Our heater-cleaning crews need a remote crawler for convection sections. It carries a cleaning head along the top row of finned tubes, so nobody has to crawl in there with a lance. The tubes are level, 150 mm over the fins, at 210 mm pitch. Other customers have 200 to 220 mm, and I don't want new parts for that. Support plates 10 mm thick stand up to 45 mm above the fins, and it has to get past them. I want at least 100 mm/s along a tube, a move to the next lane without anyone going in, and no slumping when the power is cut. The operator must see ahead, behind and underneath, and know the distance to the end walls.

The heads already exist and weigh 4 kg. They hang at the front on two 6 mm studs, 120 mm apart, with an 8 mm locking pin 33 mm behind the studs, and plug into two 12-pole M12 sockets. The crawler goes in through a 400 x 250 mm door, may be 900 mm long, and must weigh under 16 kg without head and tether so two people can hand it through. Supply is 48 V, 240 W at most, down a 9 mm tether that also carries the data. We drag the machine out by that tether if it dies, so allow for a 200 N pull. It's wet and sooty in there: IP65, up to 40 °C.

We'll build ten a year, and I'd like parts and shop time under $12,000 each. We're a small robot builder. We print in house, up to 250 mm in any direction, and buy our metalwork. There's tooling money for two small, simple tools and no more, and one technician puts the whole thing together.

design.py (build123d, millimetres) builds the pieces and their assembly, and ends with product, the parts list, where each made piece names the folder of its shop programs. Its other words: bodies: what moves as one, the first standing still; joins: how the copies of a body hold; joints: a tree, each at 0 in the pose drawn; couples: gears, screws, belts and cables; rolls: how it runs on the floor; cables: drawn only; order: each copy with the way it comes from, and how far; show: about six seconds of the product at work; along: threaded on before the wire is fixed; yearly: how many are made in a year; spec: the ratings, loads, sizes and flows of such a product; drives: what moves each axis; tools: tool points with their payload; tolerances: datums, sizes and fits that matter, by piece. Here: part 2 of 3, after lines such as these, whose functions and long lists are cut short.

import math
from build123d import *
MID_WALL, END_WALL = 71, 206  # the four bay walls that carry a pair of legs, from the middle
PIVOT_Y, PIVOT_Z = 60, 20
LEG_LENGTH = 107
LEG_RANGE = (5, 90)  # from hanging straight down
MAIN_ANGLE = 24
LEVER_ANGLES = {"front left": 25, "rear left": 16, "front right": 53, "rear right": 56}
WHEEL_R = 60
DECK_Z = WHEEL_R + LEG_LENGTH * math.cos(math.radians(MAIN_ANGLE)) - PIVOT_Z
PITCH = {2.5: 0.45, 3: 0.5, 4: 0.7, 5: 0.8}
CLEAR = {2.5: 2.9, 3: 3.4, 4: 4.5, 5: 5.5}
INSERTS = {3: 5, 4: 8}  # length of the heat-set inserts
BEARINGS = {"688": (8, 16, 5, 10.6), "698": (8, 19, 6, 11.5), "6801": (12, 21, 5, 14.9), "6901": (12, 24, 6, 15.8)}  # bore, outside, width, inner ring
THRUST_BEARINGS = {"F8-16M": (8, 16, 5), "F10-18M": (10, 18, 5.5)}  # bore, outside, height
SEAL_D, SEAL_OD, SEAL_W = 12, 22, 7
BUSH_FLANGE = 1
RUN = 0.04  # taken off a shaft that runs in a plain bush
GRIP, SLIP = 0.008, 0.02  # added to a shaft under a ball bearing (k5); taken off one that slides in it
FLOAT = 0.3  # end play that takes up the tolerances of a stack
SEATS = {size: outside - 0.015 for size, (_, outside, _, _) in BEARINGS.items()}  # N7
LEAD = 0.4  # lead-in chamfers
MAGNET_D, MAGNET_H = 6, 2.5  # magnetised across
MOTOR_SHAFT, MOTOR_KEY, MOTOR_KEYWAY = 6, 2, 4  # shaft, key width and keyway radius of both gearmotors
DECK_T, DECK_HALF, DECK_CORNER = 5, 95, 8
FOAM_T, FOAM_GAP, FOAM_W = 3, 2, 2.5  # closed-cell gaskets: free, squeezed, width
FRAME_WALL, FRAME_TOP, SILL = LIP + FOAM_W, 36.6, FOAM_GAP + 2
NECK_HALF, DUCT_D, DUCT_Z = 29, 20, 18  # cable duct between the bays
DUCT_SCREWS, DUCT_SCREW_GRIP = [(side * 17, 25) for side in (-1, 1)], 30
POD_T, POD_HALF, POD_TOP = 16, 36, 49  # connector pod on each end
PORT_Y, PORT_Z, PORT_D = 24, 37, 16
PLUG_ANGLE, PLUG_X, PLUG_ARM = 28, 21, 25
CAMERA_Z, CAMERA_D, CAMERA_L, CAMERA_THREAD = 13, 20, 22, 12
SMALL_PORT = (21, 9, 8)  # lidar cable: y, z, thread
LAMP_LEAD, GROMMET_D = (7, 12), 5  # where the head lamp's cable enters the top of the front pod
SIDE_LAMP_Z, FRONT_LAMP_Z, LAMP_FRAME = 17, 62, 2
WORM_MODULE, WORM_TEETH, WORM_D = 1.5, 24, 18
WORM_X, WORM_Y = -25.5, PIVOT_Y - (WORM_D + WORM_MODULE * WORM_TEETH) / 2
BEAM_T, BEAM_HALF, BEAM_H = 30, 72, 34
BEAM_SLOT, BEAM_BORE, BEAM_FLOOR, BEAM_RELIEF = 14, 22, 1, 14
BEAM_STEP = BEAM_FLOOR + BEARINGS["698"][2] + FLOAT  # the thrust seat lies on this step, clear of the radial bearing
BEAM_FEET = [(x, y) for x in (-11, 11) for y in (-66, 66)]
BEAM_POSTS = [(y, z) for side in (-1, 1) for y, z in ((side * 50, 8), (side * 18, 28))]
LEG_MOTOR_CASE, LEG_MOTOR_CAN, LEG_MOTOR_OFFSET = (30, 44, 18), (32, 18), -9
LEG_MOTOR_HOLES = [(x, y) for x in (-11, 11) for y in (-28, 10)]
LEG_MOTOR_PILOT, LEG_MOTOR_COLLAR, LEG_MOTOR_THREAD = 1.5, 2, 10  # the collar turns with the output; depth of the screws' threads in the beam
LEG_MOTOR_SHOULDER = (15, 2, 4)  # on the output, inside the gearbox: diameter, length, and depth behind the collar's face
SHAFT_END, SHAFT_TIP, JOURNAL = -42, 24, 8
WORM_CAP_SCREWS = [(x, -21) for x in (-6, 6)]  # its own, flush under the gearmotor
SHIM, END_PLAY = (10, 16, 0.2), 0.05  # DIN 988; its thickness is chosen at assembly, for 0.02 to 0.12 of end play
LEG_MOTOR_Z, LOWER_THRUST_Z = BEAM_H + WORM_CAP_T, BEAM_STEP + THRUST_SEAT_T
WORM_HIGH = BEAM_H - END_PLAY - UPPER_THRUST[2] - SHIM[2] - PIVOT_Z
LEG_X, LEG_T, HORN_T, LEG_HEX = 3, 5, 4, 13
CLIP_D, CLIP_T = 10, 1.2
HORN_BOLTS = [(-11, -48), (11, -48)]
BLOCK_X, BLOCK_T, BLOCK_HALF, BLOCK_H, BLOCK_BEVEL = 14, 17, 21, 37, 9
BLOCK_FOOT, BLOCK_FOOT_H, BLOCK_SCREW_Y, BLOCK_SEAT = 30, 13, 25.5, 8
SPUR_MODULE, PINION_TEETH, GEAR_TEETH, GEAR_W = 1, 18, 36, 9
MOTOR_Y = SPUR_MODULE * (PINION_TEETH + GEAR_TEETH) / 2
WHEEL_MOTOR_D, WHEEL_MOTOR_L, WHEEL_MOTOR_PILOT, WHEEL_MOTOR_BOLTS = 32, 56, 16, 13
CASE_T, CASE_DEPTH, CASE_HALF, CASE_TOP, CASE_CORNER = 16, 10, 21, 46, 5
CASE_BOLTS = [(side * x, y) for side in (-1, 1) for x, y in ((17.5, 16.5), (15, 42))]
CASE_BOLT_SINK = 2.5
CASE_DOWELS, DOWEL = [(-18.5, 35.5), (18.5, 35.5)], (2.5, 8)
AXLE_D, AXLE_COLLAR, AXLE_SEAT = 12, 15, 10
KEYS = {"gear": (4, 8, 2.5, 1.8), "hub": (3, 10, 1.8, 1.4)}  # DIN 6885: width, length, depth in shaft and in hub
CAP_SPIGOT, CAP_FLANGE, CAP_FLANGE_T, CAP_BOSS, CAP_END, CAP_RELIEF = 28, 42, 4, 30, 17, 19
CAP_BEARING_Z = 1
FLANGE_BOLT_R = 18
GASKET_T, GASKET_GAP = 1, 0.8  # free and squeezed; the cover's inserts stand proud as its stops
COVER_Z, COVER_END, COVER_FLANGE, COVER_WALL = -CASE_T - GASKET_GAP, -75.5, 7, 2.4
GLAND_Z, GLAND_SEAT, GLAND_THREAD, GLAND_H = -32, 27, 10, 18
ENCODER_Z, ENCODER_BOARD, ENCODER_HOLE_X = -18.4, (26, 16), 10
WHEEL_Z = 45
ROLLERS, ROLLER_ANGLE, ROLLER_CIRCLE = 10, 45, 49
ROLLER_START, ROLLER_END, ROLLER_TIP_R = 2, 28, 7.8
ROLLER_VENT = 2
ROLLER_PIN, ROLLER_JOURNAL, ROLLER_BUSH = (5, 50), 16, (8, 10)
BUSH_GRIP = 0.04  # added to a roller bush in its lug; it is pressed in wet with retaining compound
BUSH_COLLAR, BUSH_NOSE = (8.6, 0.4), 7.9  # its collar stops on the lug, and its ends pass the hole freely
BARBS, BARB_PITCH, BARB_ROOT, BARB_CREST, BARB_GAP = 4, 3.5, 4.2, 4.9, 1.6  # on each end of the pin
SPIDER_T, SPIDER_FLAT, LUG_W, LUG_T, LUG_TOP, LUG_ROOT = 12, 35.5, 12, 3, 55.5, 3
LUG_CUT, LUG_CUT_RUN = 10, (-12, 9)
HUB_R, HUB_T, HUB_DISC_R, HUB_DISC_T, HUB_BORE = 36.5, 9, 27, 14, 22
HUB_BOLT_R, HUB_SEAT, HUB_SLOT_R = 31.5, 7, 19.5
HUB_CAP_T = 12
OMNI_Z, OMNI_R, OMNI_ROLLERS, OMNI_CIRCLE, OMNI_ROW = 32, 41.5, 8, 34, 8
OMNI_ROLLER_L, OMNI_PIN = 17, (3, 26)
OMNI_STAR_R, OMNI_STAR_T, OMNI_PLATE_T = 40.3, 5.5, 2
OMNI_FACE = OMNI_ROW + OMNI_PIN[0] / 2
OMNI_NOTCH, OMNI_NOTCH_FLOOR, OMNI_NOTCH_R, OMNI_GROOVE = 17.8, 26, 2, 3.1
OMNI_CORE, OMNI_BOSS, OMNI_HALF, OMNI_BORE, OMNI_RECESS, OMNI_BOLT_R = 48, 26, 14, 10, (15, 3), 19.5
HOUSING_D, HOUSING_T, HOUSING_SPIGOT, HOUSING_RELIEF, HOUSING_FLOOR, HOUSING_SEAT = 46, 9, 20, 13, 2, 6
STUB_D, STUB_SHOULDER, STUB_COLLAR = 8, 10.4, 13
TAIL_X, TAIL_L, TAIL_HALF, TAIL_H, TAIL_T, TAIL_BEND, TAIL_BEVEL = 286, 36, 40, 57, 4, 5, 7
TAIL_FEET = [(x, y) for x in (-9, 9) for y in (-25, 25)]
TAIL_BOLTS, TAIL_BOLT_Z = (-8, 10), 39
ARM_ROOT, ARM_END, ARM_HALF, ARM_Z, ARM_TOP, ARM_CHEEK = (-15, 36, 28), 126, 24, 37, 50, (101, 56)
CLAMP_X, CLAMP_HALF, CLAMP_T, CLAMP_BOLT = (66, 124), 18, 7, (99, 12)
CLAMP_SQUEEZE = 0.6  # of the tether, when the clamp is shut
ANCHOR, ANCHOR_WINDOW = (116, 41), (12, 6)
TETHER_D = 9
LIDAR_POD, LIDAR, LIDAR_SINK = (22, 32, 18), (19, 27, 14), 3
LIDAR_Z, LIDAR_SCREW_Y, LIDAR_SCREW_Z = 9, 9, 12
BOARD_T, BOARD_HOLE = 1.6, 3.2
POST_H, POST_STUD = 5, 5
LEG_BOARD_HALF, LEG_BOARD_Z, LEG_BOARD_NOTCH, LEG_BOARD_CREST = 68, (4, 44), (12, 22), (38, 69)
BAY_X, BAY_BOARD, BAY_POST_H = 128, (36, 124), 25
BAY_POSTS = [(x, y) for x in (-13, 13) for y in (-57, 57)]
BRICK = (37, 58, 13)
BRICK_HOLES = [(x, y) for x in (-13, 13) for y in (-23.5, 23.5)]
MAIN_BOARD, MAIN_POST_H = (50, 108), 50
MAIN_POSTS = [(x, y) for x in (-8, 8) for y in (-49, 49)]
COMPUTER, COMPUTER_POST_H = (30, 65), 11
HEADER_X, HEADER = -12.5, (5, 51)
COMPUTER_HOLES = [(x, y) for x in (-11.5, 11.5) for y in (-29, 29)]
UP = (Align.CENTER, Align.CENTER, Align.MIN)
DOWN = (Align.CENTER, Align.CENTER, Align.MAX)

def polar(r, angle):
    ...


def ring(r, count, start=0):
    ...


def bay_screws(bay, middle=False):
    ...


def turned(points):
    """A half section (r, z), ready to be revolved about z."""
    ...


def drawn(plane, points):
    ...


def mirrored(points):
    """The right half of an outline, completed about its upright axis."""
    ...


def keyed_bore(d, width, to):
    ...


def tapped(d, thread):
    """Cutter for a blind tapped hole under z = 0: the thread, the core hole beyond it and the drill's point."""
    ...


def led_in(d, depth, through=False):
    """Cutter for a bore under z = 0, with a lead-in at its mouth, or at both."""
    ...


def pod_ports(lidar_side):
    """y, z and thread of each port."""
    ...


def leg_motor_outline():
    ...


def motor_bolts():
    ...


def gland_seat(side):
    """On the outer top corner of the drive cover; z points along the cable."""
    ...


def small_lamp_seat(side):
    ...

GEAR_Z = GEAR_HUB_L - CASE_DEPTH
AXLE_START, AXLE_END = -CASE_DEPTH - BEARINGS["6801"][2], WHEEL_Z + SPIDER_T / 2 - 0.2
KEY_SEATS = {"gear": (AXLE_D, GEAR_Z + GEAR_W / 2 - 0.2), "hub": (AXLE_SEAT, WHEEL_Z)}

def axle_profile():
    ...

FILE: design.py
def make_wheel_axle():
    with BuildPart() as axle:
        revolve(turned([(0, AXLE_START), *axle_profile(), (0, AXLE_END)]), Axis.Z)
        for name, (d, z) in KEY_SEATS.items():
            width, length, deep, _ = KEYS[name]
            with BuildSketch(Plane.YZ.offset(d / 2 - deep)):
                with Locations((0, z)):
                    SlotOverall(length, width, rotation=90)
            extrude(amount=deep, mode=Mode.SUBTRACT)
        with Locations((0, 0, AXLE_END)):
            add(tapped(4, 10), mode=Mode.SUBTRACT)
        with Locations(Location((0, 0, AXLE_START), (180, 0, 0))):
            Hole(MAGNET_D / 2 + 0.05, MAGNET_H)
    return axle.part


def cap_profile():
    """Outside from the spigot up, and inside from the seal down."""
    spigot, seat, seal, start, flange = (CAP_SPIGOT - 0.04) / 2, SEATS["6901"] / 2, SEAL_OD / 2, 0.3, LEG_T + CAP_FLANGE_T
    shoulder, floor = CAP_BEARING_Z + BEARINGS["6901"][2], CAP_END - SEAL_W - 0.3
    outside = [(spigot - LEAD, start), (spigot, start + LEAD), (spigot, LEG_T), (CAP_FLANGE / 2, LEG_T), (CAP_FLANGE / 2, flange), (CAP_BOSS / 2, flange), (CAP_BOSS / 2, CAP_END - LEAD), (CAP_BOSS / 2 - LEAD, CAP_END)]
    inside = [(seal + LEAD, CAP_END), (seal, CAP_END - LEAD), (seal, floor), (CAP_RELIEF / 2, floor), (CAP_RELIEF / 2, shoulder), (seat, shoulder), (seat, start + LEAD), (seat + LEAD, start)]
    return outside, inside


def make_bearing_cap():
    outside, inside = cap_profile()
    with BuildPart() as cap:
        revolve(turned(outside + inside), Axis.Z)
        with Locations(*ring(FLANGE_BOLT_R, 3, 90)):
            Cylinder(CLEAR[3] / 2, CAP_END, align=UP, mode=Mode.SUBTRACT)
    return cap.part


# ================================================================ mecanum wheel
def spider_outline():
    with BuildSketch() as outline:
        RegularPolygon(SPIDER_FLAT, ROLLERS, major_radius=False)
        with PolarLocations(LUG_TOP, ROLLERS, 90):
            Rectangle(LUG_TOP - SPIDER_FLAT + 1, LUG_W, align=(Align.MAX, Align.CENTER))
        fillet([v for v in outline.vertices() if abs(math.hypot(v.X, v.Y) - math.hypot(SPIDER_FLAT, LUG_W / 2)) < 0.01], LUG_ROOT)
    return outline.sketch


def roller_seat(k, hand):
    """The middle of a roller pair: z along its pin, x away from the axle."""
    return Rot(0, 0, 90 + 360 * k / ROLLERS) * Pos(ROLLER_CIRCLE, 0, 0) * Rot(-hand * ROLLER_ANGLE, 0, 0)


def spider(hand):
    """Ten fingers, each milled from both sides to a slanted lug."""
    width, _, _, deep = KEYS["hub"]
    start, end = LUG_CUT_RUN
    with BuildSketch(Plane.YZ.offset(SPIDER_FLAT - ROLLER_CIRCLE)) as flanks:
        with Locations(*[(side * hand * (start + end) / 2, side * (LUG_T + LUG_CUT) / 2) for side in (-1, 1)]):
            SlotCenterToCenter(end - start, LUG_CUT)
    with BuildPart() as star:
        extrude(spider_outline(), amount=SPIDER_T / 2, both=True)
        extrude([face for k in range(ROLLERS) for face in (roller_seat(k, hand) * flanks.sketch).faces()], amount=LUG_TOP, mode=Mode.SUBTRACT)
        with Locations(*[roller_seat(k, hand) for k in range(ROLLERS)]):
            Cylinder(ROLLER_BUSH[0] / 2, 2 * LUG_T, mode=Mode.SUBTRACT)
        extrude(keyed_bore(AXLE_SEAT, width, AXLE_SEAT / 2 + deep), amount=SPIDER_T, both=True, mode=Mode.SUBTRACT)
        with Locations((0, 0, SPIDER_T / 2)):
            add(led_in(AXLE_SEAT, SPIDER_T, through=True), mode=Mode.SUBTRACT)
        with Locations(*ring(HUB_BOLT_R, ROLLERS)):
            Cylinder(1.5, SPIDER_T, mode=Mode.SUBTRACT)
    return star.part


def make_right_spider():
    return spider(1)


def make_left_spider():
    return spider(-1)


def make_hub_cover():
    with BuildPart() as cover:
        with BuildSketch() as body:
            RegularPolygon(HUB_R, ROLLERS, major_radius=False)
            fillet(body.vertices(), 12)
        extrude(amount=HUB_T)
        chamfer(cover.faces().sort_by(Axis.Z)[-1].edges(), 0.8)
        Cylinder(HUB_DISC_R, HUB_DISC_T, align=UP)
        chamfer(cover.faces().sort_by(Axis.Z)[-1].edges(), 1)
        with Locations((0, 0, HUB_DISC_T)):
            CounterBoreHole(HUB_BORE / 2, HUB_BORE / 2 + 1.5, 2)
            with PolarLocations(HUB_SLOT_R, 6, 90):
                Box(4, 10, 6, align=DOWN, mode=Mode.SUBTRACT)
            with Locations(*ring(HUB_SLOT_R, 6), *ring(HUB_SLOT_R - 4.5, 3)):
                Hole(1.3, 6)
        with Locations(*[(x, y, HUB_T) for x, y in ring(HUB_BOLT_R, ROLLERS // 2)]):
            CounterBoreHole(CLEAR[3] / 2, 3.2, HUB_T - HUB_SEAT, HUB_T)
        with Locations(*[(x, y, HUB_T) for x, y in ring(HUB_BOLT_R, ROLLERS // 2, 360 / ROLLERS)]):
            Hole(CLEAR[3] / 2, HUB_T)
    return cover.part


def hub_cap_profile():
    r = HUB_BORE / 2 - 0.2
    return [(r - LEAD, 0), (r, LEAD), (r, HUB_CAP_T - LEAD), (r - LEAD, HUB_CAP_T)]


def make_hub_cap():
    with BuildPart() as cap:
        revolve(turned([(CLEAR[4] / 2, 0), *hub_cap_profile(), (CLEAR[4] / 2, HUB_CAP_T)]), Axis.Z)
    return cap.part


def barb_faces():
    """Where each barb's square back stands, from the middle of the pin out."""
    return [ROLLER_PIN[1] / 2 - BARB_PITCH * (BARBS - k) for k in range(BARBS)]


def roller_bush_profile():
    """(r, z) from the end that goes in first, z from the middle of the lug."""
    nose, seat, collar = BUSH_NOSE / 2, (ROLLER_BUSH[0] + BUSH_GRIP) / 2, BUSH_COLLAR[0] / 2
    end, face, back = ROLLER_BUSH[1] / 2, LUG_T / 2, LUG_T / 2 + BUSH_COLLAR[1]
    return [(nose, -end), (nose, -face - LEAD), (seat, -face), (seat, face), (collar, face), (collar, back), (nose, back), (nose, end)]


def make_roller_bush():
    """Solid bronze, which bears a tight fit in the thin lug; the bore is greased."""
    bore, end = ROLLER_PIN[0] / 2, ROLLER_BUSH[1] / 2
    with BuildPart() as bush:
        revolve(turned([(bore, LEAD - end), (bore + LEAD, -end), *roller_bush_profile(), (bore, end)]), Axis.Z)
    return bush.part


def make_roller_pin():
    """A ground journal for the bush, and barbs that keep a half roller on each end."""
    root, crest, journal = BARB_ROOT / 2, BARB_CREST / 2, (ROLLER_PIN[0] - RUN) / 2
    barbs = [spot for z in barb_faces() for spot in ((root, z), (crest, z), (crest, z + LEAD), (root, z + BARB_PITCH - BARB_GAP))]
    half = [(journal, ROLLER_JOURNAL / 2), (root, ROLLER_JOURNAL / 2), *barbs, (root, ROLLER_PIN[1] / 2), (0, ROLLER_PIN[1] / 2)]
    with BuildPart() as pin:
        revolve(turned([*[(r, -z) for r, z in reversed(half)], *half]), Axis.Z)
    return pin.part


def make_half_roller():
    """Its flank follows the wheel's circle; the recess takes the end of the bush, and the barbs bed into the narrow bore."""
    belly = WHEEL_R - ROLLER_CIRCLE
    flank = lambda z: (belly - (belly - ROLLER_TIP_R) * (z / ROLLER_END) ** 2, z)
    mouth, bore, step = BARB_CREST / 2, BARB_ROOT / 2, ROLLER_JOURNAL / 2
    pin_end, recess, floor = ROLLER_PIN[1] / 2, ROLLER_BUSH[0] / 2 + 0.6, ROLLER_BUSH[1] / 2 + FLOAT
    with BuildPart() as roller:
        with BuildSketch(Plane.XZ) as section:
            with BuildLine():
                ThreePointArc(flank(ROLLER_START), flank(ROLLER_END / 2), flank(ROLLER_END))
                Polyline(
                    flank(ROLLER_END), (ROLLER_VENT / 2, ROLLER_END), (ROLLER_VENT / 2, pin_end), (bore, pin_end), (bore, step + 1), (mouth, step), (mouth, floor),
                    (recess - 0.2, floor), (recess, ROLLER_START), flank(ROLLER_START),
                )
            make_face()
            fillet(section.vertices().group_by(Axis.Y)[-1].sort_by(Axis.X)[-1], 1.2)
        revolve(axis=Axis.Z)
    return roller.part


# ================================================================ omni wheel
def omni_star():
    with BuildSketch() as star:
        Circle(OMNI_STAR_R)
        with PolarLocations(OMNI_NOTCH_FLOOR, OMNI_ROLLERS):
            RectangleRounded(OMNI_NOTCH, OMNI_NOTCH, OMNI_NOTCH_R, align=(Align.MIN, Align.CENTER), mode=Mode.SUBTRACT)
    return star.sketch


def omni_groove():
    """The pins lie end to end in an octagonal groove."""
    with BuildSketch() as groove:
        RegularPolygon(OMNI_CIRCLE + OMNI_GROOVE / 2, OMNI_ROLLERS, major_radius=False, rotation=180 / OMNI_ROLLERS)
        fillet(groove.vertices(), OMNI_GROOVE / 2)
        RegularPolygon(OMNI_CIRCLE - OMNI_GROOVE / 2, OMNI_ROLLERS, major_radius=False, rotation=180 / OMNI_ROLLERS, mode=Mode.SUBTRACT)
    return groove.sketch


OMNI_ROWS = (Location(), Rot(0, 0, 180 / OMNI_ROLLERS) * Rot(180, 0, 0))  # the rows are half a roller apart
OMNI_BOLTS = ring(OMNI_BOLT_R, 4, 180 / OMNI_ROLLERS)


def omni_profile():
    """One half as turned, from the middle out."""
    back, boss = OMNI_FACE - OMNI_STAR_T, OMNI_BOSS / 2
    return [(OMNI_CORE / 2, back), (OMNI_STAR_R, back), (OMNI_STAR_R, OMNI_FACE), (boss, OMNI_FACE), (boss, OMNI_HALF - LEAD), (boss - LEAD, OMNI_HALF)]


def make_omni_hub():
    half = omni_profile()
    with BuildPart() as hub:
        revolve(turned([(OMNI_BORE / 2, -OMNI_HALF), *[(r, -z) for r, z in reversed(half)], *half, (OMNI_BORE / 2, OMNI_HALF)]), Axis.Z)
        with Locations((0, 0, OMNI_HALF)):
            Hole(OMNI_RECESS[0] / 2, OMNI_RECESS[1])
        with Locations(Location((0, 0, -OMNI_HALF), (180, 0, 0))):
            add(led_in(OMNI_BORE, 1), mode=Mode.SUBTRACT)
        for row in OMNI_ROWS:
            with BuildSketch(Plane(row * Pos(0, 0, OMNI_FACE))):
                Circle(OMNI_R)
                add(omni_star(), mode=Mode.SUBTRACT)
            extrude(amount=-OMNI_STAR_T, mode=Mode.SUBTRACT)
            extrude(row * Pos(0, 0, OMNI_FACE) * omni_groove(), amount=-OMNI_PIN[0], mode=Mode.SUBTRACT)
            with Locations(*[row * Pos(x, y, OMNI_FACE) for x, y in OMNI_BOLTS]):
                add(tapped(3, 6), mode=Mode.SUBTRACT)
    return hub.part


def omni_plate_outline():
    with BuildSketch() as outline:
        add(omni_star())
        Circle(OMNI_BOSS / 2 + 0.2, mode=Mode.SUBTRACT)
        with Locations(*OMNI_BOLTS):
            Circle(CLEAR[3] / 2, mode=Mode.SUBTRACT)
    return outline.sketch


def make_omni_plate():
    with BuildPart() as plate:
        extrude(omni_plate_outline(), amount=OMNI_PLATE_T)
    return plate.part


def make_omni_roller():
    end, bore = OMNI_ROLLER_L / 2, OMNI_PIN[0] / 2 + 0.12
    tip = math.sqrt(OMNI_R**2 - end**2) - OMNI_CIRCLE
    with BuildPart() as roller:
        with BuildSketch(Plane.XZ):
            with BuildLine():
                ThreePointArc((tip, -end), (OMNI_R - OMNI_CIRCLE, 0), (tip, end))
                Polyline((tip, end), (bore, end), (bore, -end), (tip, -end))
            make_face()
        revolve(axis=Axis.Z)
    return roller.part


def housing_profile():
    """Outside from the spigot up, and inside from the face down."""
    spigot, seat, r = (HOUSING_SPIGOT - 0.04) / 2, SEATS["688"] / 2, HOUSING_D / 2
    outside = [(spigot - LEAD, -2), (spigot, LEAD - 2), (spigot, 0), (r, 0), (r, HOUSING_T - 1), (r - 1, HOUSING_T)]
    inside = [(seat + 1, HOUSING_T), (seat, HOUSING_T - 1), (seat, HOUSING_FLOOR), (HOUSING_RELIEF / 2, HOUSING_FLOOR), (HOUSING_RELIEF / 2, -2)]
    return outside, inside


def make_lever_housing():
    outside, inside = housing_profile()
    with BuildPart() as housing:
        revolve(turned(outside + inside), Axis.Z)
        with Locations(*[(x, y, HOUSING_T) for x, y in ring(FLANGE_BOLT_R, 3, 90)]):
            CounterBoreHole(CLEAR[3] / 2, 3, HOUSING_T - HOUSING_SEAT, HOUSING_T)
    return housing.part


STUB_START, STUB_SCREW_Z = -HOUSING_FLOOR - BEARINGS["688"][2] - FLOAT, OMNI_Z + OMNI_HALF - OMNI_RECESS[1]


def stub_profile():
    r, seat, bearing, hub, end = (STUB_D + GRIP) / 2, (OMNI_BORE + 0.04) / 2, LEG_T + HOUSING_FLOOR + BEARINGS["688"][2], OMNI_Z - OMNI_HALF, STUB_SCREW_Z - FLOAT
    return [
        (r - LEAD, STUB_START), (r, STUB_START + LEAD), (r, bearing), (STUB_SHOULDER / 2, bearing), (STUB_SHOULDER / 2, bearing + 2), (STUB_COLLAR / 2, bearing + 2),
        (STUB_COLLAR / 2, hub), (seat, hub), (seat, end - 1), (seat - LEAD, end),
    ]


def make_omni_axle():
    profile = stub_profile()
    with BuildPart() as axle:
        revolve(turned([(0, STUB_START), *profile, (0, profile[-1][1])]), Axis.Z)
        with Locations(Location((0, 0, STUB_START), (180, 0, 0))):
            add(tapped(5, 9), mode=Mode.SUBTRACT)
        with Locations((0, 0, profile[-1][1])):
            add(tapped(4, 8), mode=Mode.SUBTRACT)
    return axle.part


# ================================================================ tail and lidar pods
def make_tail_bracket():
    x = TAIL_L / 2
    with BuildPart() as bracket:
        with BuildSketch(Plane.YZ):
            for inset, mode in ((0, Mode.ADD), (TAIL_T, Mode.SUBTRACT)):
                with Locations((0, inset)):
                    RectangleRounded(2 * (TAIL_HALF - inset), 2 * (TAIL_H - inset), TAIL_T + TAIL_BEND - inset, align=(Align.CENTER, Align.MIN), mode=mode)
        extrude(amount=x, both=True)
        extrude(drawn(Plane.XZ, mirrored([(x, 0), (x, TAIL_H - TAIL_BEVEL), (x - TAIL_BEVEL, TAIL_H)])), amount=TAIL_HALF, both=True, mode=Mode.INTERSECT)
        with Locations(*TAIL_FEET):
            Hole(CLEAR[4] / 2)
        with Locations(*[Location((x, 0, TAIL_BOLT_Z), (90, 0, 0)) for x in TAIL_BOLTS]):
            Cylinder(CLEAR[4] / 2, 2 * TAIL_HALF, mode=Mode.SUBTRACT)
    return bracket.part


ARM_ROOT_HALF = TAIL_HALF - TAIL_T

def make_tail_arm():
    """Carries the tether clear of the rear wheels; its strength member is tied round the cross bolt, in a window."""
    start, end, low = ARM_ROOT
    cheek_x, cheek_z = ARM_CHEEK
    with BuildPart() as arm:
        extrude(drawn(Plane.XZ, [(start, low), (end - 8, low), (end, ARM_Z), (end - 14, ARM_TOP), (start, ARM_TOP)]), amount=ARM_ROOT_HALF, both=True)
        extrude(drawn(Plane.XZ, [(0, ARM_Z), (ARM_END - 2, ARM_Z), (ARM_END, ARM_Z + 2), (ARM_END, cheek_z), (cheek_x + 6, cheek_z), (cheek_x, ARM_TOP), (0, ARM_TOP)]), amount=ARM_HALF, both=True)
        with Locations((ARM_END, 0, ARM_TOP)):
            Box(ARM_END, 2 * CLAMP_HALF + 1, CLAMP_T, align=UP, mode=Mode.SUBTRACT)
        with Locations(Location((ARM_END, 0, ARM_TOP), (0, 90, 0))):
            Hole((TETHER_D - CLAMP_SQUEEZE) / 2, ARM_END)
        extrude(drawn(Plane.XZ, [(start, low + 4), (CLAMP_X[0] - 12, ARM_TOP - TETHER_D / 2), (CLAMP_X[0] - 12, ARM_TOP), (start, ARM_TOP)]), amount=TETHER_D / 2 + 1.5, both=True, mode=Mode.SUBTRACT)
        with Locations(*[Location((x, side * ARM_ROOT_HALF, TAIL_BOLT_Z), (-side * 90, 0, 0)) for x in TAIL_BOLTS for side in (-1, 1)]):
            Hole(2.5, INSERTS[4] + 2)
        with Locations(*[Location((CLAMP_BOLT[0], side * CLAMP_BOLT[1], ARM_Z), (180, 0, 0)) for side in (-1, 1)]):
            CounterBoreHole(CLEAR[4] / 2, 2.5, INSERTS[4], ARM_TOP - ARM_Z)
        with Locations(Location((ANCHOR[0], 0, ANCHOR[1]), (90, 0, 0))):
            Cylinder(CLEAR[4] / 2, 2 * ARM_HALF, mode=Mode.SUBTRACT)
        with BuildSketch(Plane.XY.offset(ARM_Z)):
            with Locations((ANCHOR[0], 0)):
                SlotOverall(*ANCHOR_WINDOW)
        extrude(amount=ARM_TOP - ARM_Z, mode=Mode.SUBTRACT)
    return arm.part


def make_tether_clamp():
    start, end = CLAMP_X
    with BuildPart() as clamp:
        with Locations(((start + end) / 2, 0, 0)):
            Box(end - start, 2 * CLAMP_HALF, CLAMP_T, align=UP)
        chamfer(clamp.faces().sort_by(Axis.Z)[-1].edges(), 1.5)
        with Locations(Location((end, 0, 0), (0, 90, 0))):
            Hole((TETHER_D - CLAMP_SQUEEZE) / 2, end)
        with Locations(*[(CLAMP_BOLT[0], side * CLAMP_BOLT[1], CLAMP_T) for side in (-1, 1)]):
            Hole(CLEAR[4] / 2)
    return clamp.part


def make_lidar_pod():
    length, width, height = LIDAR_POD
    with BuildPart() as pod:
        Box(length, width, height, align=UP)
        chamfer(pod.edges().filter_by(Axis.X).group_by(Axis.Z)[-1], 1.5)
        with BuildSketch(Plane.YZ.offset(length / 2)):
            with Locations((0, LIDAR_Z)):
                RectangleRounded(LIDAR[1] + 0.6, LIDAR[2] + 0.6, 4)
        extrude(amount=-LIDAR_SINK, mode=Mode.SUBTRACT)
        with Locations((length / 2, 0, LIDAR_Z)):  # cable way
            Box(length - 5, 4, height, align=(Align.MAX, Align.CENTER, Align.MIN), mode=Mode.SUBTRACT)
        for side in (-1, 1):
            with Locations(Location((-length / 2, side * LIDAR_SCREW_Y, LIDAR_SCREW_Z), (0, -90, 0))):
                CounterBoreHole(CLEAR[2.5] / 2, 2.6, LIDAR_SINK, length)
            with Locations(Location((0, side * LIDAR_SCREW_Y, 0), (180, 0, 0))):
                Hole(2, INSERTS[3] + 2)
    return pod.part


# ================================================================ circuit boards
def bare_board(points, holes, small=(), small_d=2.7):
    with BuildPart() as board:
        with BuildSketch() as outline:
            with BuildLine():
                Polyline(*points, close=True)
            make_face()
            fillet(outline.vertices(), 1.5)
            for spots, d in ((holes, BOARD_HOLE), (small, small_d)):
                if spots:
                    with Locations(*spots):
                        Circle(d / 2, mode=Mode.SUBTRACT)
        extrude(amount=BOARD_T, dir=(0, 0, 1))
    return board.part


def oblong(width, length):
    return mirrored([(width / 2, -length / 2), (width / 2, length / 2)])


def station_board(crest):
    """Stands behind a gear beam, with an encoder opposite each shaft's magnet and a notch for the harness."""
    (low, high), (notch_x, notch_z), (crest_x, crest_z) = LEG_BOARD_Z, LEG_BOARD_NOTCH, LEG_BOARD_CREST
    return bare_board(mirrored([(notch_x, notch_z), (notch_x, low), (LEG_BOARD_HALF, low), (LEG_BOARD_HALF, high), *[(crest_x, high), (crest_x, crest_z)] * crest]), BEAM_POSTS)


def make_lever_board():
    return station_board(False)


def make_axle_board():
    return station_board(True)


def make_power_board():
    return bare_board(oblong(*BAY_BOARD), BAY_POSTS)


def make_head_board():
    return bare_board(oblong(*BAY_BOARD), BAY_POSTS)


def make_main_board():
    return bare_board(oblong(*MAIN_BOARD), MAIN_POSTS, COMPUTER_HOLES)


def make_encoder_board():
    return bare_board(oblong(*ENCODER_BOARD), (), [(-ENCODER_HOLE_X, 0), (ENCODER_HOLE_X, 0)], 2.4)


# ================================================================ bought parts
def make_screw(kind, d, length):
    """ISO 4762 cap, ISO 7380 button, ISO 10642 countersunk and ISO 7045 pan heads."""
    r, tip = d / 2, 0.12 * d
    cap = {2.5: 4.5, 3: 5.5, 4: 7}.get(d, 1.75 * d) / 2
    head, top, key = {
        "cap": ([(r, 0), (cap, 0), (cap, 0.9 * d), (0.9 * cap, d)], d, {2.5: 2, 3: 2.5}.get(d, 3)),
        "button": ([(r, 0), (0.95 * d, 0), (0.95 * d, 0.1 * d), (0.78 * d, 0.35 * d), (0.42 * d, 0.55 * d)], 0.55 * d, 0.5 * (d + 1)),
        "sunk": ([(r, r - 1.12 * d), (1.12 * d, 0)], 0, 0.5 * (d + 1)),
        "pan": ([(r, 0), (0.93 * d, 0), (0.93 * d, 0.4 * d), (0.55 * d, 0.8 * d)], 0.8 * d, 0),
    }[kind]
    with BuildPart() as screw:
        revolve(turned([(0, -length), (r - tip, -length), (r, tip - length), *head, (0, top)]), Axis.Z)
        with BuildSketch(Plane.XY.offset(top)):
            if key:
                RegularPolygon(key / 2, 6, major_radius=False)
            else:
                Rectangle(d, 0.25 * d)
                Rectangle(0.25 * d, d)
        extrude(amount=-0.42 * d, mode=Mode.SUBTRACT)
    return screw.part


def make_ring(bore, outside, z0, z1):
    """Washers, inserts, plain bushes and bearing rings."""
    with BuildPart() as plain:
        revolve(turned([(bore / 2, z0), (outside / 2, z0), (outside / 2, z1), (bore / 2, z1)]), Axis.Z)
    return plain.part


def make_inner_ring(name):
    bore, _, width, inner = BEARINGS[name]
    return make_ring(bore, inner, 0, width)


def make_outer_ring(name):
    _, outside, width, inner = BEARINGS[name]
    return make_ring(inner + 0.4, outside, 0, width)


def make_housing_washer(name):
    """The standing part of a thrust ball bearing, with its back on z = 0."""
    bore, outside, height = THRUST_BEARINGS[name]
    return make_ring(bore + 0.2, outside, 0, 0.3 * height)


def make_shaft_washer(name):
    bore, outside, height = THRUST_BEARINGS[name]
    with BuildPart() as washer:
        add(make_ring(bore, outside - 0.2, 0.7 * height, height))
        add(make_ring(bore + 1, outside - 1, 0.3 * height, 0.7 * height))
    return washer.part


def make_lock_nut():
    with BuildPart() as nut:
        with BuildSketch():
            RegularPolygon(3.5, 6, major_radius=False)
        extrude(amount=3.2)
        Cylinder(3.3, 5, align=UP)
        Hole(2)
    return nut.part


def make_pin(d, length):
    with BuildPart() as pin:
        Cylinder(d / 2, length, align=UP)
        chamfer(pin.edges().filter_by(GeomType.CIRCLE), min(0.1 * d, 0.08 * length))
    return pin.part


def make_key(name):
    width, length, _, _ = KEYS[name]
    with BuildPart() as key:
        with BuildSketch():
            SlotOverall(length, width)
        extrude(amount=width)
    return key.part


def make_e_clip():
    with BuildPart() as clip:
        with BuildSketch():
            Circle(CLIP_D)
            Circle(CLIP_D / 2, mode=Mode.SUBTRACT)
            Rectangle(CLIP_D, 0.83 * CLIP_D, align=(Align.MIN, Align.CENTER), mode=Mode.SUBTRACT)
        extrude(amount=CLIP_T)
    return clip.part


def make_flanged_bush(bore, flange, length):
    r, end = bore / 2, BUSH_FLANGE - length
    with BuildPart() as bush:
        revolve(turned([(r, end), (r + 0.6, end), (r + 1, end + 0.7), (r + 1, 0), (flange / 2, 0), (flange / 2, BUSH_FLANGE), (r, BUSH_FLANGE)]), Axis.Z)
    return bush.part


def make_shaft_seal():
    """Air side on z = 0."""
    r, out = SEAL_D / 2, SEAL_OD / 2
    with BuildPart() as seal:
        revolve(turned([(out - 0.4, 0), (out, 0.7), (out, SEAL_W), (out - 1.3, SEAL_W), (out - 1.3, 2), (r + 2.1, 2), (r + 2.4, 6.6), (r + 1.6, 6.6), (r, 5), (r + 1.4, 2), (r + 1.5, 0)]), Axis.Z)
    return seal.part


def make_standoff(d, length, stud):
    flats, undercut = d + 2.5, 1.5 * PITCH[d]
    with BuildPart() as standoff:
        Cylinder(0.59 * flats, length, align=UP)
        chamfer(standoff.edges().filter_by(GeomType.CIRCLE), 0.08 * flats)
        with BuildSketch():
            RegularPolygon(flats / 2, 6, major_radius=False, rotation=30)
        extrude(amount=length, mode=Mode.INTERSECT)
        with Locations((0, 0, length)):
            Cylinder(d / 2, min(length - 1.5, 6) if stud else length, align=DOWN, mode=Mode.SUBTRACT)
        if stud:
            Cylinder(d / 2 - 0.65 * PITCH[d], undercut, align=DOWN)
            with Locations((0, 0, -undercut)):
                Cylinder(d / 2, stud - undercut, align=DOWN)
            chamfer(standoff.edges().group_by(Axis.Z)[0], 0.6 * PITCH[d])
    return standoff.part


def motor_output(length, collar):
    """The keyed shaft of a gearmotor, along +z from the face of its collar."""
    with BuildPart() as output:
        Cylinder((MOTOR_SHAFT - 0.02) / 2, length, align=UP)
        Cylinder(collar / 2, 8, align=DOWN)
        with Locations((MOTOR_KEYWAY - 0.2, 0, length - 0.5)):
            Box(MOTOR_KEY, MOTOR_KEY, 8, align=(Align.MAX, Align.CENTER, Align.MAX))
    return output.part


def make_leg_motor_output():
    """Its shoulder lies between the gearbox's two ball bearings, which keep it in place."""
    d, length, depth = LEG_MOTOR_SHOULDER
    with BuildPart() as output:
        add(motor_output(10.5, 12))
        with Locations((0, 0, -depth)):
            Cylinder(d / 2, length, align=DOWN)
    return output.part


def make_leg_motor():
    """Flat gearbox with the brushless motor on top; origin on its output, in the mounting face."""
    height = LEG_MOTOR_CASE[2]
    with BuildPart() as motor:
        with BuildSketch():
            add(leg_motor_outline())
            with Locations(*LEG_MOTOR_HOLES):
                Circle(CLEAR[3] / 2 - 0.1, mode=Mode.SUBTRACT)
        extrude(amount=height)
        with Locations((0, LEG_MOTOR_OFFSET, height)):
            Cylinder(LEG_MOTOR_CAN[0] / 2, LEG_MOTOR_CAN[1], align=UP)
        chamfer(motor.faces().sort_by(Axis.Z)[-1].edges(), 1.5)
        Cylinder(BEAM_BORE / 2 - 0.02, LEG_MOTOR_PILOT, align=DOWN)
        with Locations((0, 0, -LEG_MOTOR_COLLAR)):
            Cylinder(6.04, 8.05, align=UP, mode=Mode.SUBTRACT)
        d, length, depth = LEG_MOTOR_SHOULDER
        with Locations((0, 0, depth - LEG_MOTOR_COLLAR - 0.05)):
            Cylinder(d / 2 + 0.5, length + 0.1, align=UP, mode=Mode.SUBTRACT)
    return motor.part


WHEEL_MOTOR_PILOT_L = CASE_T - CASE_DEPTH - 2


def make_wheel_motor_output():
    return motor_output(GEAR_W + 2.5, 10)


def make_wheel_motor():
    """Planetary gearbox with a flat brushless motor behind it; origin in the mounting face."""
    with BuildPart() as motor:
        r, seam = WHEEL_MOTOR_D / 2, -36
        revolve(turned([(0, -WHEEL_MOTOR_L), (r - 1.5, -WHEEL_MOTOR_L), (r, 1.5 - WHEEL_MOTOR_L), (r, seam - 2), (r - 2, seam - 2), (r - 2, seam), (r, seam), (r, 0), (0, 0)]), Axis.Z)
        Cylinder(WHEEL_MOTOR_PILOT / 2 - 0.02, WHEEL_MOTOR_PILOT_L, align=UP)
        with Locations((0, 0, WHEEL_MOTOR_PILOT_L)):
            Hole(5.04, 8.05)
        with Locations(*ring(WHEEL_MOTOR_BOLTS, 4, 45)):
            Hole(1.5, 6)
    return motor.part


def make_gland(thread, flats, height, cable):
    with BuildPart() as gland:
        r = flats / 2
        revolve(turned([(0, -6), (thread / 2, -6), (thread / 2, 0), (r - 0.6, 0), (r - 0.6, 0.8 * height), (cable / 2 + 1.2, height), (0, height)]), Axis.Z)
        for z, h in ((0, 0.2 * height), (0.35 * height, 0.35 * height)):
            with BuildSketch(Plane.XY.offset(z)):
                RegularPolygon(r, 6, major_radius=False)
            extrude(amount=h)
        Hole(cable / 2 + 0.05)
    return gland.part


def make_vent():
    with BuildPart() as vent:
        with BuildSketch():
            RegularPolygon(9, 6, major_radius=False)
        extrude(amount=3)
        Cylinder(8, 7, align=UP)
        Cylinder(PORT_D / 2, 6, align=DOWN)
    return vent.part


def make_grommet():
    with BuildPart() as grommet:
        r = GROMMET_D / 2
        revolve(turned([(1.5, -4), (r - 0.4, -4), (r, -3.4), (r, 0), (r + 1, 0), (r + 0.6, 1), (1.5, 1)]), Axis.Z)
    return grommet.part


def make_socket():
    """M12 panel socket, IEC 61076-2-101."""
    with BuildPart() as socket:
        revolve(turned([(0, -6), (PORT_D / 2, -6), (PORT_D / 2, 0), (9.5, 0), (9.5, 2), (6, 2), (6, -4.5), (0, -4.5)]), Axis.Z)
    return socket.part


def make_socket_cap():
    with BuildPart() as cap:
        revolve(turned([(0, -4), (6, -4), (6, 2), (7.5, 2), (7.5, 7), (6.5, 8), (0, 8)]), Axis.Z)
    return cap.part


def make_plug_ring():
    with BuildPart() as plug:
        revolve(turned([(4.5, -4), (6, -4), (6, 2), (7.5, 2), (7.5, 10), (4.5, 10)]), Axis.Z)
    return plug.part


def make_plug_body():
    """Angled: the cable leaves along +x."""
    with BuildPart() as plug:
        revolve(turned([(0, -4), (4.5, -4), (4.5, 10), (7, 10), (8, 12), (8, PLUG_X + 7), (7, PLUG_X + 8), (0, PLUG_X + 8)]), Axis.Z)
        with Locations(Location((0, 0, PLUG_X), (0, 90, 0))):
            Cone(6.8, 4, PLUG_ARM, align=UP)
    return plug.part


def make_camera():
    r = CAMERA_D / 2
    with BuildPart() as camera:
        revolve(turned([(0, -6), (CAMERA_THREAD / 2, -6), (CAMERA_THREAD / 2, 0), (r, 0), (r, CAMERA_L - 1), (r - 1, CAMERA_L), (r - 3, CAMERA_L), (r - 4, CAMERA_L - 2), (0, CAMERA_L - 1)]), Axis.Z)
    return camera.part


def make_lidar():
    """Looks along +z from its mounting face."""
    length, width, height = LIDAR
    with BuildPart() as lidar:
        with BuildSketch():
            RectangleRounded(width, height, 4)
        extrude(amount=length)
        with Locations((-6.5, 0, length), (6.5, 0, length)):
            Hole(5, 1)
        with Locations(*[(side * LIDAR_SCREW_Y, LIDAR_SCREW_Z - LIDAR_Z, 0) for side in (-1, 1)]):
            Cylinder(1.25, 6, align=UP, mode=Mode.SUBTRACT)
    return lidar.part


def make_lamp(size):
    with BuildPart() as lamp:
        Box(*size, align=UP)
        chamfer(lamp.faces().sort_by(Axis.Z)[-1].edges(), 0.6)
    return lamp.part


def make_converter():
    with BuildPart() as brick:
        Box(*BRICK, align=UP)
        with Locations(*BRICK_HOLES):
            Cylinder(1.5, 7, align=UP, mode=Mode.SUBTRACT)
    return brick.part


def make_computer():
    with BuildPart() as computer:
        with BuildSketch():
            RectangleRounded(*COMPUTER, 3)
            with Locations(*COMPUTER_HOLES):
                Circle(1.35, mode=Mode.SUBTRACT)
        extrude(amount=BOARD_T)
        with Locations((0, 0, BOARD_T)):
            Box(16, 24, 5, align=UP)
        with Locations((0, -COMPUTER[1] / 2 + 6, BOARD_T), (0, COMPUTER[1] / 2 - 6, BOARD_T)):
            Box(13, 10, 4, align=UP)
        with Locations((HEADER_X, 0, 0)):
            Box(*HEADER, COMPUTER_POST_H, align=DOWN)
    return computer.part


# ================================================================ where each copy sits, what it moves with, and the order of assembly
PLACES, BODIES, JOINS, JOINTS, COUPLES, DRIVES, TYRES, ORDER = {}, {"frame": []}, [], [], [], [], [], []
CHASSIS = Pos(0, 0, DECK_Z)
ALONG_X = Location(Plane((0, 0, 0), x_dir=(0, 1, 0), z_dir=(1, 0, 0)))
FLIP = Rot(180, 0, 0)
BEDDED = {"on": "Deck-1", "join": "glue"}  # what passes through the floor of a bay is bedded in a sealant that stays soft


def point(place, *at):
    return [round(v, 3) for v in (place * Pos(*at)).position]


def heading(place, *way):
    return [round(v, 5) + 0 for v in ((place * Pos(*way)).position - place.position).normalized()]


def copy_of(name, place, body="frame"):
    PLACES.setdefault(name, []).append(place)
    BODIES.setdefault(body, []).append(f"{name}-{len(PLACES[name])}")
    return BODIES[body][-1]


def step(steps, copies, place, way=(0, 0, 1), travel=40):
    """Copies that come from the same side, one after the other, share a step."""
    entry = {"put": list(copies), "from": heading(place, *way), "travel": travel}
    last = steps[-1] if steps else {}
    if len(copies) == 1 and last.get("from") == entry["from"] and last["put"][0].rpartition("-")[0] == copies[0].rpartition("-")[0] != "":
        last["put"] += copies
    else:
        steps.append(entry)


def put(steps, name, place, body="frame", way=(0, 0, 1), travel=40, on=None, join="press"):
    copy = copy_of(name, place, body)
    step(steps, [copy], place, way, travel)
    if on:
        JOINS.append([copy, on, join])
    return copy


def put_all(steps, name, places, body="frame", **how):
    return [put(steps, name, place, body, **how) for place in places]


def put_group(steps, name, parts, place, way=(0, 0, 1), travel=60):
    steps.append({"group": name, "steps": parts})
    step(steps, [f"@{name}"], place, way, travel)


def put_bearing(steps, size, place, seat, fixed, turning, way=(0, 0, 1)):
    outer, inner = copy_of(f"Bearing {size} outer ring", place, fixed), copy_of(f"Bearing {size} inner ring", place, turning)
    step(steps, [outer, inner], place, way)
    JOINS.append([outer, seat, "press"])
    return inner


def put_thrust_bearing(steps, size, place, turning, way=(0, 0, 1)):
    step(steps, [copy_of(f"Thrust bearing {size} housing washer", place), copy_of(f"Thrust bearing {size} shaft washer", place, turning)], place, way)


def hinge(name, on, place, span=None, way=1):
    JOINTS.append({"name": name, "type": "hinge", "on": on, "moves": name, "at": point(place, 0, 0, 0), "axis": heading(place, 0, 0, way), **({"range": span} if span else {})})


def station_frame(way, wall):
    """On the deck at a bay wall, x toward the legs."""
    return CHASSIS * Rot(0, 0, 90 - 90 * way) * Pos(wall, 0, 0)


def corner(way, side):
    return f"{'front' if way < 0 else 'rear'} {'left' if way * side < 0 else 'right'}"


def leg_name(way, wall, side):
    return f"{corner(way, side)} {'leg' if wall == END_WALL else 'lever'}"


def leg_angle(way, wall, side):
    return MAIN_ANGLE if wall == END_WALL else LEVER_ANGLES[corner(way, side)]


def pivot_frame(way, wall, side, swung=True):
    """On a leg's pivot in the bay wall: z along the shaft, y up the leg."""
    return station_frame(way, wall) * Pos(0, side * PIVOT_Y, PIVOT_Z) * ALONG_X * Rot(0, 0, swung * side * leg_angle(way, wall, side))


def axle_frame(way, wall, side):
    return pivot_frame(way, wall, side) * Pos(0, -LEG_LENGTH, LEG_X)


def board_frame(way, wall):
    return station_frame(way, wall) * Location(Plane((WORM_X - BEAM_T / 2 - POST_H, 0, 0), x_dir=(0, -1, 0), z_dir=(-1, 0, 0)))


def under_deck(x, y):
    return CHASSIS * Pos(x, y, -DECK_T) * FLIP


def fit_gear_beam(way, wall):
    station, parts = station_frame(way, wall), []
    place = station * Pos(WORM_X, 0, 0)
    beam = put(parts, "Gear beam", place)
    for side in (-1, 1):
        leg, angle = leg_name(way, wall, side), leg_angle(way, wall, side)
        worm_body, fixed = f"{leg} worm", pivot_frame(way, wall, side, False)
        for name, seat in (("Bush 12x14x9", fixed * Pos(0, 0, WORM_X + BEAM_SLOT / 2) * FLIP), ("Bush 8x10x7.5", fixed * Pos(0, 0, WORM_X - BEAM_SLOT / 2))):
            bush = copy_of(name, seat)
            parts.append({"put": [bush], "path": [[9 * v for v in heading(seat, 0, 0, 1)], [0, 0, 40]]})
            JOINS.append([bush, beam, "press"])
        axis = place * Rot(0, 0, 90 - 90 * side) * Pos(0, WORM_Y, 0)
        spin = Rot(0, 0, WORM_TEETH * angle)
        # The worm stands between two greased thrust bearings. It slides in the 698 and on the gearmotor's keyed shaft, so that neither takes thrust.
        put_bearing(parts, "698", axis * Pos(0, 0, BEAM_FLOOR), beam, "frame", worm_body)
        put(parts, "Thrust seat", axis * Pos(0, 0, BEAM_STEP))
        put_thrust_bearing(parts, "F8-16M", axis * Pos(0, 0, LOWER_THRUST_Z), worm_body)
        worm = put(parts, "Worm", axis * Pos(0, 0, PIVOT_Z) * spin, worm_body)
        put(parts, "Shim ring", axis * Pos(0, 0, PIVOT_Z + WORM_HIGH), worm_body)
        put_thrust_bearing(parts, "F10-18M", axis * Pos(0, 0, BEAM_H - END_PLAY) * FLIP, worm_body, way=(0, 0, -1))
        put(parts, "Worm cap", axis * Pos(0, 0, BEAM_H))
        put_all(parts, "Countersunk screw M3x10", [axis * Pos(x, y, LEG_MOTOR_Z) for x, y in WORM_CAP_SCREWS])
        motor = [copy_of("Leg gearmotor", axis * Pos(0, 0, LEG_MOTOR_Z)), copy_of("Leg gearmotor output", axis * Pos(0, 0, LEG_MOTOR_Z - LEG_MOTOR_COLLAR) * spin * FLIP, worm_body)]
        step(parts, motor, axis)
        put_all(parts, "Cap screw M3x30", [axis * Pos(x, y, LEG_MOTOR_Z + LEG_MOTOR_CASE[2]) for x, y in LEG_MOTOR_HOLES])
        hinge(leg, "frame", fixed * Pos(0, 0, LEG_X), [limit - angle for limit in LEG_RANGE], side)
        hinge(worm_body, "frame", axis * Pos(0, 0, PIVOT_Z))
        COUPLES.append({"follows": worm_body, "drive": leg, "ratio": WORM_TEETH, "between": [worm, f"Worm wheel-{len(PLACES['Worm'])}"]})
        DRIVES.append({"joint": leg, "by": motor, "rated": 15, "peak": 20, "speed": 18})
    board = board_frame(way, wall)
    put_all(parts, "Standoff M3x5", [board * Pos(y, z, -POST_H) for y, z in BEAM_POSTS])
    put(parts, "Axle board" if wall == END_WALL else "Lever board", board)
    put_all(parts, "Washer M3", [board * Pos(y, z, BOARD_T) for y, z in BEAM_POSTS])
    put_all(parts, "Button screw M3x5", [board * Pos(y, z, BOARD_T + 0.5) for y, z in BEAM_POSTS])
    put_group(ORDER, f"gear beam {len(PLACES['Gear beam'])}", parts, station)
    put_all(ORDER, "Countersunk screw M4x12", [place * Pos(x, y, -DECK_T) * FLIP for x, y in BEAM_FEET], **BEDDED)
    return {side: put(ORDER, "Worm wheel", pivot_frame(way, wall, side) * Pos(0, 0, WORM_X), leg_name(way, wall, side), way=(*polar(side, -side * leg_angle(way, wall, side)), 0)) for side in (-1, 1)}


def in_rebate(place, floor):
    """Gaskets are drawn at their free thickness, about the middle of their room."""
    return place * Pos(0, 0, floor + (FOAM_GAP - FOAM_T) / 2)


def duct_frame(way):
    """On the outside of the middle bay's wall, z along the duct."""
    return station_frame(way, MID_WALL) * ALONG_X


def fit_frame(name, gasket, place, bay, walls, middle=False):
    parts = []
    frame = put(parts, name, place)
    inserts = [*[place * Pos(x, y, FRAME_TOP - FOAM_GAP) for x, y in bay_screws(bay, middle)], *[place * Pos(x, y, FOAM_GAP) * FLIP for x, y in bay_screws(bay)]]
    inserts += [duct_frame(way) * Pos(y, z) for way, _ in walls for y, z in DUCT_SCREWS if middle]
    put_all(parts, "Insert M3", inserts, on=frame, travel=10)
    put_all(parts, "Shaft seal", [pivot_frame(way, wall, side, False) * FLIP for way, wall in walls for side in (-1, 1)], way=(0, 0, -1), on=frame, travel=10)
    put(parts, gasket, in_rebate(place, 0), way=(0, 0, -1), travel=10)
    if middle:
        put_all(parts, "Lamp bar", [place * Rot(0, 0, turn) * Location((0, bay[1] + LAMP_FRAME, SIDE_LAMP_Z), (-90, 0, 0)) for turn in (0, 180)], on=frame, join="glue")
    else:
        (way, _), = walls
        put(parts, "Duct gasket", in_rebate(duct_frame(way) * Pos(0, DUCT_Z), 0), way=(0, 0, -1), travel=10)
        face = station_frame(way, END_WALL) * Pos(POD_T, 0, 0) * ALONG_X
        for y, z, d in pod_ports(-way):
            put(parts, f"Port bush M{d}", face * Pos(y, z), on=frame, join="glue")
        put_all(parts, "Socket", [face * Pos(side * PORT_Y, PORT_Z) for side in (-1, 1)])
        put(parts, "Breather vent" if way < 0 else "Tether gland", face * Pos(0, PORT_Z) * Rot(0, 0, 30))
        put(parts, "Small gland", face * Pos(-way * SMALL_PORT[0], SMALL_PORT[1]) * Rot(0, 0, 30))
        if way < 0:
            put(parts, "Grommet", station_frame(way, END_WALL) * Pos(LAMP_LEAD[0], -LAMP_LEAD[1], POD_TOP), on=frame)
        put(parts, "Camera", face * Pos(0, CAMERA_Z))
    put_group(ORDER, name.lower(), parts, place, travel=80)
    if not middle:
        put_all(ORDER, "Cap screw M3x35", [duct_frame(way) * Pos(y, z, DUCT_SCREW_GRIP) for y, z in DUCT_SCREWS], travel=42)
    # A lever that hangs low has its wheel under an end bay's inner screw: the screw goes in over the wheel, and the lever is swung out for a straight driver.
    put_all(ORDER, "Countersunk screw M3x12", [place * Pos(x, y, -DECK_T) * FLIP for x, y in bay_screws(bay)], travel=25)


def mecanum_wheel(name, place, hand):
    parts = []
    star = put(parts, "Right spider" if hand > 0 else "Left spider", place, name)
    tyres = []
    for k in range(ROLLERS):
        seat, body = place * roller_seat(k, hand), f"{name} roller {k + 1}"
        put(parts, "Roller bush", seat, name, on=star, travel=12)
        hinge(body, name, seat)
    for k in range(ROLLERS):
        seat, body = place * roller_seat(k, hand), f"{name} roller {k + 1}"
        pin = put(parts, "Roller pin", seat, body, way=(0, 0, -1), travel=45)
        tyres += put_all(parts, "Half roller", [seat, seat * FLIP], body, on=pin, travel=30)
    for face in (place * Pos(0, 0, SPIDER_T / 2), place * Rot(0, 0, 360 / ROLLERS) * FLIP * Pos(0, 0, SPIDER_T / 2)):
        put(parts, "Hub cover", face, name)
        put_all(parts, "Pan screw M3x12", [face * Pos(x, y, HUB_SEAT) for x, y in ring(HUB_BOLT_R, ROLLERS // 2)], name)
    TYRES.append([name, *tyres])
    return parts


def wheel_spin(side):
    """The wheels stand with a roller pair straight down."""
    return Rot(0, 0, -side * MAIN_ANGLE)


def main_leg(way, side):
    leg, wheel = leg_name(way, END_WALL, side), f"{corner(way, side)} wheel"
    pinion_body, axle = f"{wheel} pinion", axle_frame(way, END_WALL, side)
    turning, motor = axle * wheel_spin(side), axle * Pos(0, MOTOR_Y, 0) * Rot(0, 0, side * MAIN_ANGLE * GEAR_TEETH / PINION_TEETH)
    key = lambda name: turning * Location(Plane((KEY_SEATS[name][0] / 2 - KEYS[name][2], 0, KEY_SEATS[name][1]), x_dir=(0, 0, 1), z_dir=(1, 0, 0)))
    parts, cap_parts, case_parts, cover_parts = [], [], [], []
    plate = put(parts, "Main leg", pivot_frame(way, END_WALL, side) * Pos(0, 0, LEG_X), leg)
    cap = put(cap_parts, "Bearing cap", axle, leg)
    outer = put_bearing(cap_parts, "6901", axle * Pos(0, 0, CAP_BEARING_Z), cap, leg, wheel, way=(0, 0, -1))
    # The axle is pressed in against a tubular anvil on the inner ring, through the empty seal seat; the greased seal then goes on over the axle, before the hub's key.
    shaft = put(cap_parts, "Wheel axle", turning, wheel, way=(0, 0, -1), travel=60, on=outer)
    put(cap_parts, "Shaft seal", axle * Pos(0, 0, CAP_END) * FLIP, leg, way=(0, 0, -1), travel=45, on=cap)
    put(cap_parts, "Encoder magnet", turning * Pos(0, 0, AXLE_START), wheel, way=(0, 0, -1), on=shaft, join="glue")
    put(cap_parts, "Key 4x4x8", key("gear"), wheel)
    put(cap_parts, "Key 3x3x10", key("hub"), wheel)
    put_group(parts, f"{wheel} bearing cap", cap_parts, axle)
    put_all(parts, "Cap screw M3x8", [axle * Pos(x, y, LEG_T + CAP_FLANGE_T) for x, y in ring(FLANGE_BOLT_R, 3, 90)], leg)
    gear = put(parts, "Axle gear", turning * Pos(0, 0, GEAR_Z), wheel, way=(0, 0, -1))
    case = put(case_parts, "Gear case", axle, leg)
    JOINS.append([put_bearing(case_parts, "6801", axle * Pos(0, 0, AXLE_START), case, leg, wheel), shaft, "press"])
    drive = [copy_of("Wheel gearmotor", axle * Pos(0, MOTOR_Y, -CASE_T), leg), copy_of("Wheel gearmotor output", motor * Pos(0, 0, WHEEL_MOTOR_PILOT_L - CASE_T), pinion_body)]
    step(case_parts, drive, axle, (0, 0, -1))
    put_all(case_parts, "Countersunk screw M3x10", [axle * Pos(x, y, -CASE_DEPTH) for x, y in motor_bolts()], leg)
    pinion = put(case_parts, "Pinion", motor * Pos(0, 0, GEAR_Z), pinion_body, on=drive[1], join="glue")
    put_all(case_parts, "Dowel", [axle * Pos(x, y, -DOWEL[1] / 2) for x, y in CASE_DOWELS], leg, on=case, travel=10)
    put_group(parts, f"{wheel} gear case", case_parts, axle, (0, 0, -1))
    JOINS.extend([flange, plate, "glue"] for flange in (cap, case))  # screwed, on a film of flange sealant
    put(parts, "Drive gasket", axle * Pos(0, 0, COVER_Z + (GASKET_GAP - GASKET_T) / 2), leg, way=(0, 0, -1), travel=70)
    cover = put(cover_parts, "Drive cover A" if side > 0 else "Drive cover B", axle, leg)
    put_all(cover_parts, "Insert M3", [axle * Pos(x, y, -CASE_T) for x, y in CASE_BOLTS], leg, on=cover, travel=10)
    put(cover_parts, "Encoder board", axle * Pos(0, 0, ENCODER_Z) * FLIP, leg, way=(0, 0, -1))
    put_all(cover_parts, "Tapping screw", [axle * Pos(k * ENCODER_HOLE_X, 0, ENCODER_Z) for k in (-1, 1)], leg)
    put(cover_parts, f"Port bush M{GLAND_THREAD}", axle * gland_seat(side), leg, on=cover, join="glue")
    put(cover_parts, "Drive gland", axle * gland_seat(side), leg)
    put(cover_parts, "Wheel lamp", axle * small_lamp_seat(side), leg, on=cover, join="glue")
    put_group(parts, f"{wheel} cover", cover_parts, axle, (0, 0, -1), 70)
    put_all(parts, "Cap screw M3x25", [axle * Pos(x, y, LEG_T - CASE_BOLT_SINK) for x, y in CASE_BOLTS], leg)
    hinge(wheel, leg, axle * Pos(0, 0, WHEEL_Z), way=way)
    hinge(pinion_body, leg, motor * Pos(0, 0, GEAR_Z), way=way)
    COUPLES.append({"follows": pinion_body, "drive": wheel, "ratio": -GEAR_TEETH / PINION_TEETH, "between": [pinion, gear]})
    DRIVES.append({"joint": wheel, "by": drive, "rated": 4, "peak": 6.5, "speed": 144})
    return parts

def fit_wheel(way, side):
    wheel = f"{corner(way, side)} wheel"
    place = axle_frame(way, END_WALL, side) * wheel_spin(side) * Pos(0, 0, WHEEL_Z)
    put_group(ORDER, wheel, mecanum_wheel(wheel, place, -side), place)
    put(ORDER, "Hub cap", place * Pos(0, 0, SPIDER_T / 2), wheel)
    put(ORDER, "Button screw M4x20", place * Pos(0, 0, SPIDER_T / 2 + HUB_CAP_T), wheel)


def inner_lever(way, side):
    """Built on the bench. The wheel's axle is pressed into the near bearing against a tubular anvil on the inner ring, through the open lever.
    The far bearing is then pressed on in its housing, by both rings, with wheel and lever backed."""
    leg, wheel, axle = leg_name(way, MID_WALL, side), f"{corner(way, side)} omni wheel", axle_frame(way, MID_WALL, side)
    near, far, parts, far_parts = axle * Pos(0, 0, LEG_T), axle * FLIP, [], []
    screws = lambda face: [face * Pos(x, y, HOUSING_SEAT) for x, y in ring(FLANGE_BOLT_R, 3, 90)]
    put(parts, "Inner lever", pivot_frame(way, MID_WALL, side) * Pos(0, 0, LEG_X), leg)
    housing = put(parts, "Lever housing", near, leg)
    put_all(parts, "Cap screw M3x10", screws(near), leg)
    near_ring = put_bearing(parts, "688", near * Pos(0, 0, HOUSING_FLOOR), housing, leg, wheel)
    stub = fit_omni_wheel(parts, way, side)
    housing = put(far_parts, "Lever housing", far, leg)
    far_ring = put_bearing(far_parts, "688", far * Pos(0, 0, HOUSING_FLOOR), housing, leg, wheel)
    put_group(parts, f"{leg} far housing", far_parts, far)
    JOINS.extend([inner, stub, "press"] for inner in (near_ring, far_ring))
    put_all(parts, "Cap screw M3x10", screws(far), leg)
    put(parts, "Washer M5", axle * Pos(0, 0, STUB_START) * FLIP, wheel)
    put(parts, "Button screw M5x8", axle * Pos(0, 0, STUB_START - 1) * FLIP, wheel)
    return parts


def fit_omni_wheel(steps, way, side):
    leg, wheel, axle, parts = leg_name(way, MID_WALL, side), f"{corner(way, side)} omni wheel", axle_frame(way, MID_WALL, side), []
    place = axle * Rot(0, 0, -side * leg_angle(way, MID_WALL, side)) * Pos(0, 0, OMNI_Z)
    hinge(wheel, leg, place, way=way)
    hub = put(parts, "Omni hub", place, wheel)
    stub = put(parts, "Omni axle", axle, wheel, way=(0, 0, -1), on=hub)
    put(parts, "Large washer M4", axle * Pos(0, 0, STUB_SCREW_Z), wheel)
    put(parts, "Button screw M4x8", axle * Pos(0, 0, STUB_SCREW_Z + 1), wheel)
    for n, row in enumerate(OMNI_ROWS):
        for k in range(OMNI_ROLLERS):
            seat, body = place * row * Rot(0, 0, 360 * k / OMNI_ROLLERS) * Pos(OMNI_CIRCLE, 0, OMNI_ROW) * Rot(90, 0, 0), f"{wheel} roller {n * OMNI_ROLLERS + k + 1}"
            pair = []
            put(pair, "Omni roller", seat, body)
            put(pair, "Omni pin", seat * Pos(0, 0, -OMNI_PIN[1] / 2), wheel)
            put_group(parts, body, pair, place * row, travel=20)
            hinge(body, wheel, seat)
        face = place * row * Pos(0, 0, OMNI_FACE)
        put(parts, "Omni plate", face, wheel, travel=45)
        put_all(parts, "Button screw M3x6", [face * Pos(x, y, OMNI_PLATE_T) for x, y in OMNI_BOLTS], wheel)
    put_group(steps, wheel, parts, axle, travel=30)
    return stub


def fit_leg(way, wall, side):
    """The leg comes up through its slot in the deck; its shaft then passes leg, seal, bush and worm wheel. For service, a bay lifts off whole with its legs raised."""
    leg, pivot, fixed = leg_name(way, wall, side), pivot_frame(way, wall, side), pivot_frame(way, wall, side, False)
    parts = main_leg(way, side) if wall == END_WALL else inner_lever(way, side)
    put(parts, "Leg horn", pivot * Pos(0, 0, LEG_X + LEG_T), leg, travel=3)
    put_all(parts, "Button screw M4x16", [pivot * Pos(x, y, LEG_X + LEG_T + HORN_T) for x, y in HORN_BOLTS], leg)
    put_all(parts, "Lock nut M4", [pivot * Pos(x, y, LEG_X) * FLIP for x, y in HORN_BOLTS], leg, travel=10)
    put_group(ORDER, leg, parts, pivot, (0, -1, 0), 70)
    parts = []
    shaft = put(parts, "Pivot shaft", pivot, leg)
    put(parts, "Encoder magnet", pivot * Pos(0, 0, SHAFT_END), leg, way=(0, 0, -1), on=shaft, join="glue")
    put_group(ORDER, f"{leg} shaft", parts, pivot, travel=60)
    # Both hexagons are set in retaining compound, on bare, degreased flats, so that the leg has no play against its worm wheel and encoder.
    # It is laid in the wheel's hub by a needle through the seal, and on the shaft's large hexagon: no wet face passes the seal or a bush.
    JOINS.extend([shaft, hub, "glue"] for hub in BODIES[leg] if hub.startswith(("Worm wheel", "Main leg", "Inner lever", "Leg horn")))
    put(ORDER, "E-clip", fixed * Pos(0, 0, LEG_X - CLIP_T - 0.05) * Rot(0, 0, -90), leg, way=(-1, 0, 0))
    parts, place = [], station_frame(way, wall) * Pos(BLOCK_X, side * PIVOT_Y, 0)
    block = put(parts, "Pivot block", place)
    put(parts, "Bush 8x10x10", fixed * Pos(0, 0, BLOCK_X) * FLIP, on=block)
    put_group(ORDER, f"{leg} block", parts, pivot, travel=20)
    put_all(ORDER, "Cap screw M3x12", [place * Pos(BLOCK_T / 2, k * BLOCK_SCREW_Y, BLOCK_SEAT) for k in (-1, 1)])


def fit_board(name, place, posts, post, height):
    put_all(ORDER, post, [place * Pos(x, y, 0) for x, y in posts], travel=80, **BEDDED)
    put(ORDER, name, place * Pos(0, 0, height), travel=80)
    put_all(ORDER, "Button screw M3x5", [place * Pos(x, y, height + BOARD_T) for x, y in posts])
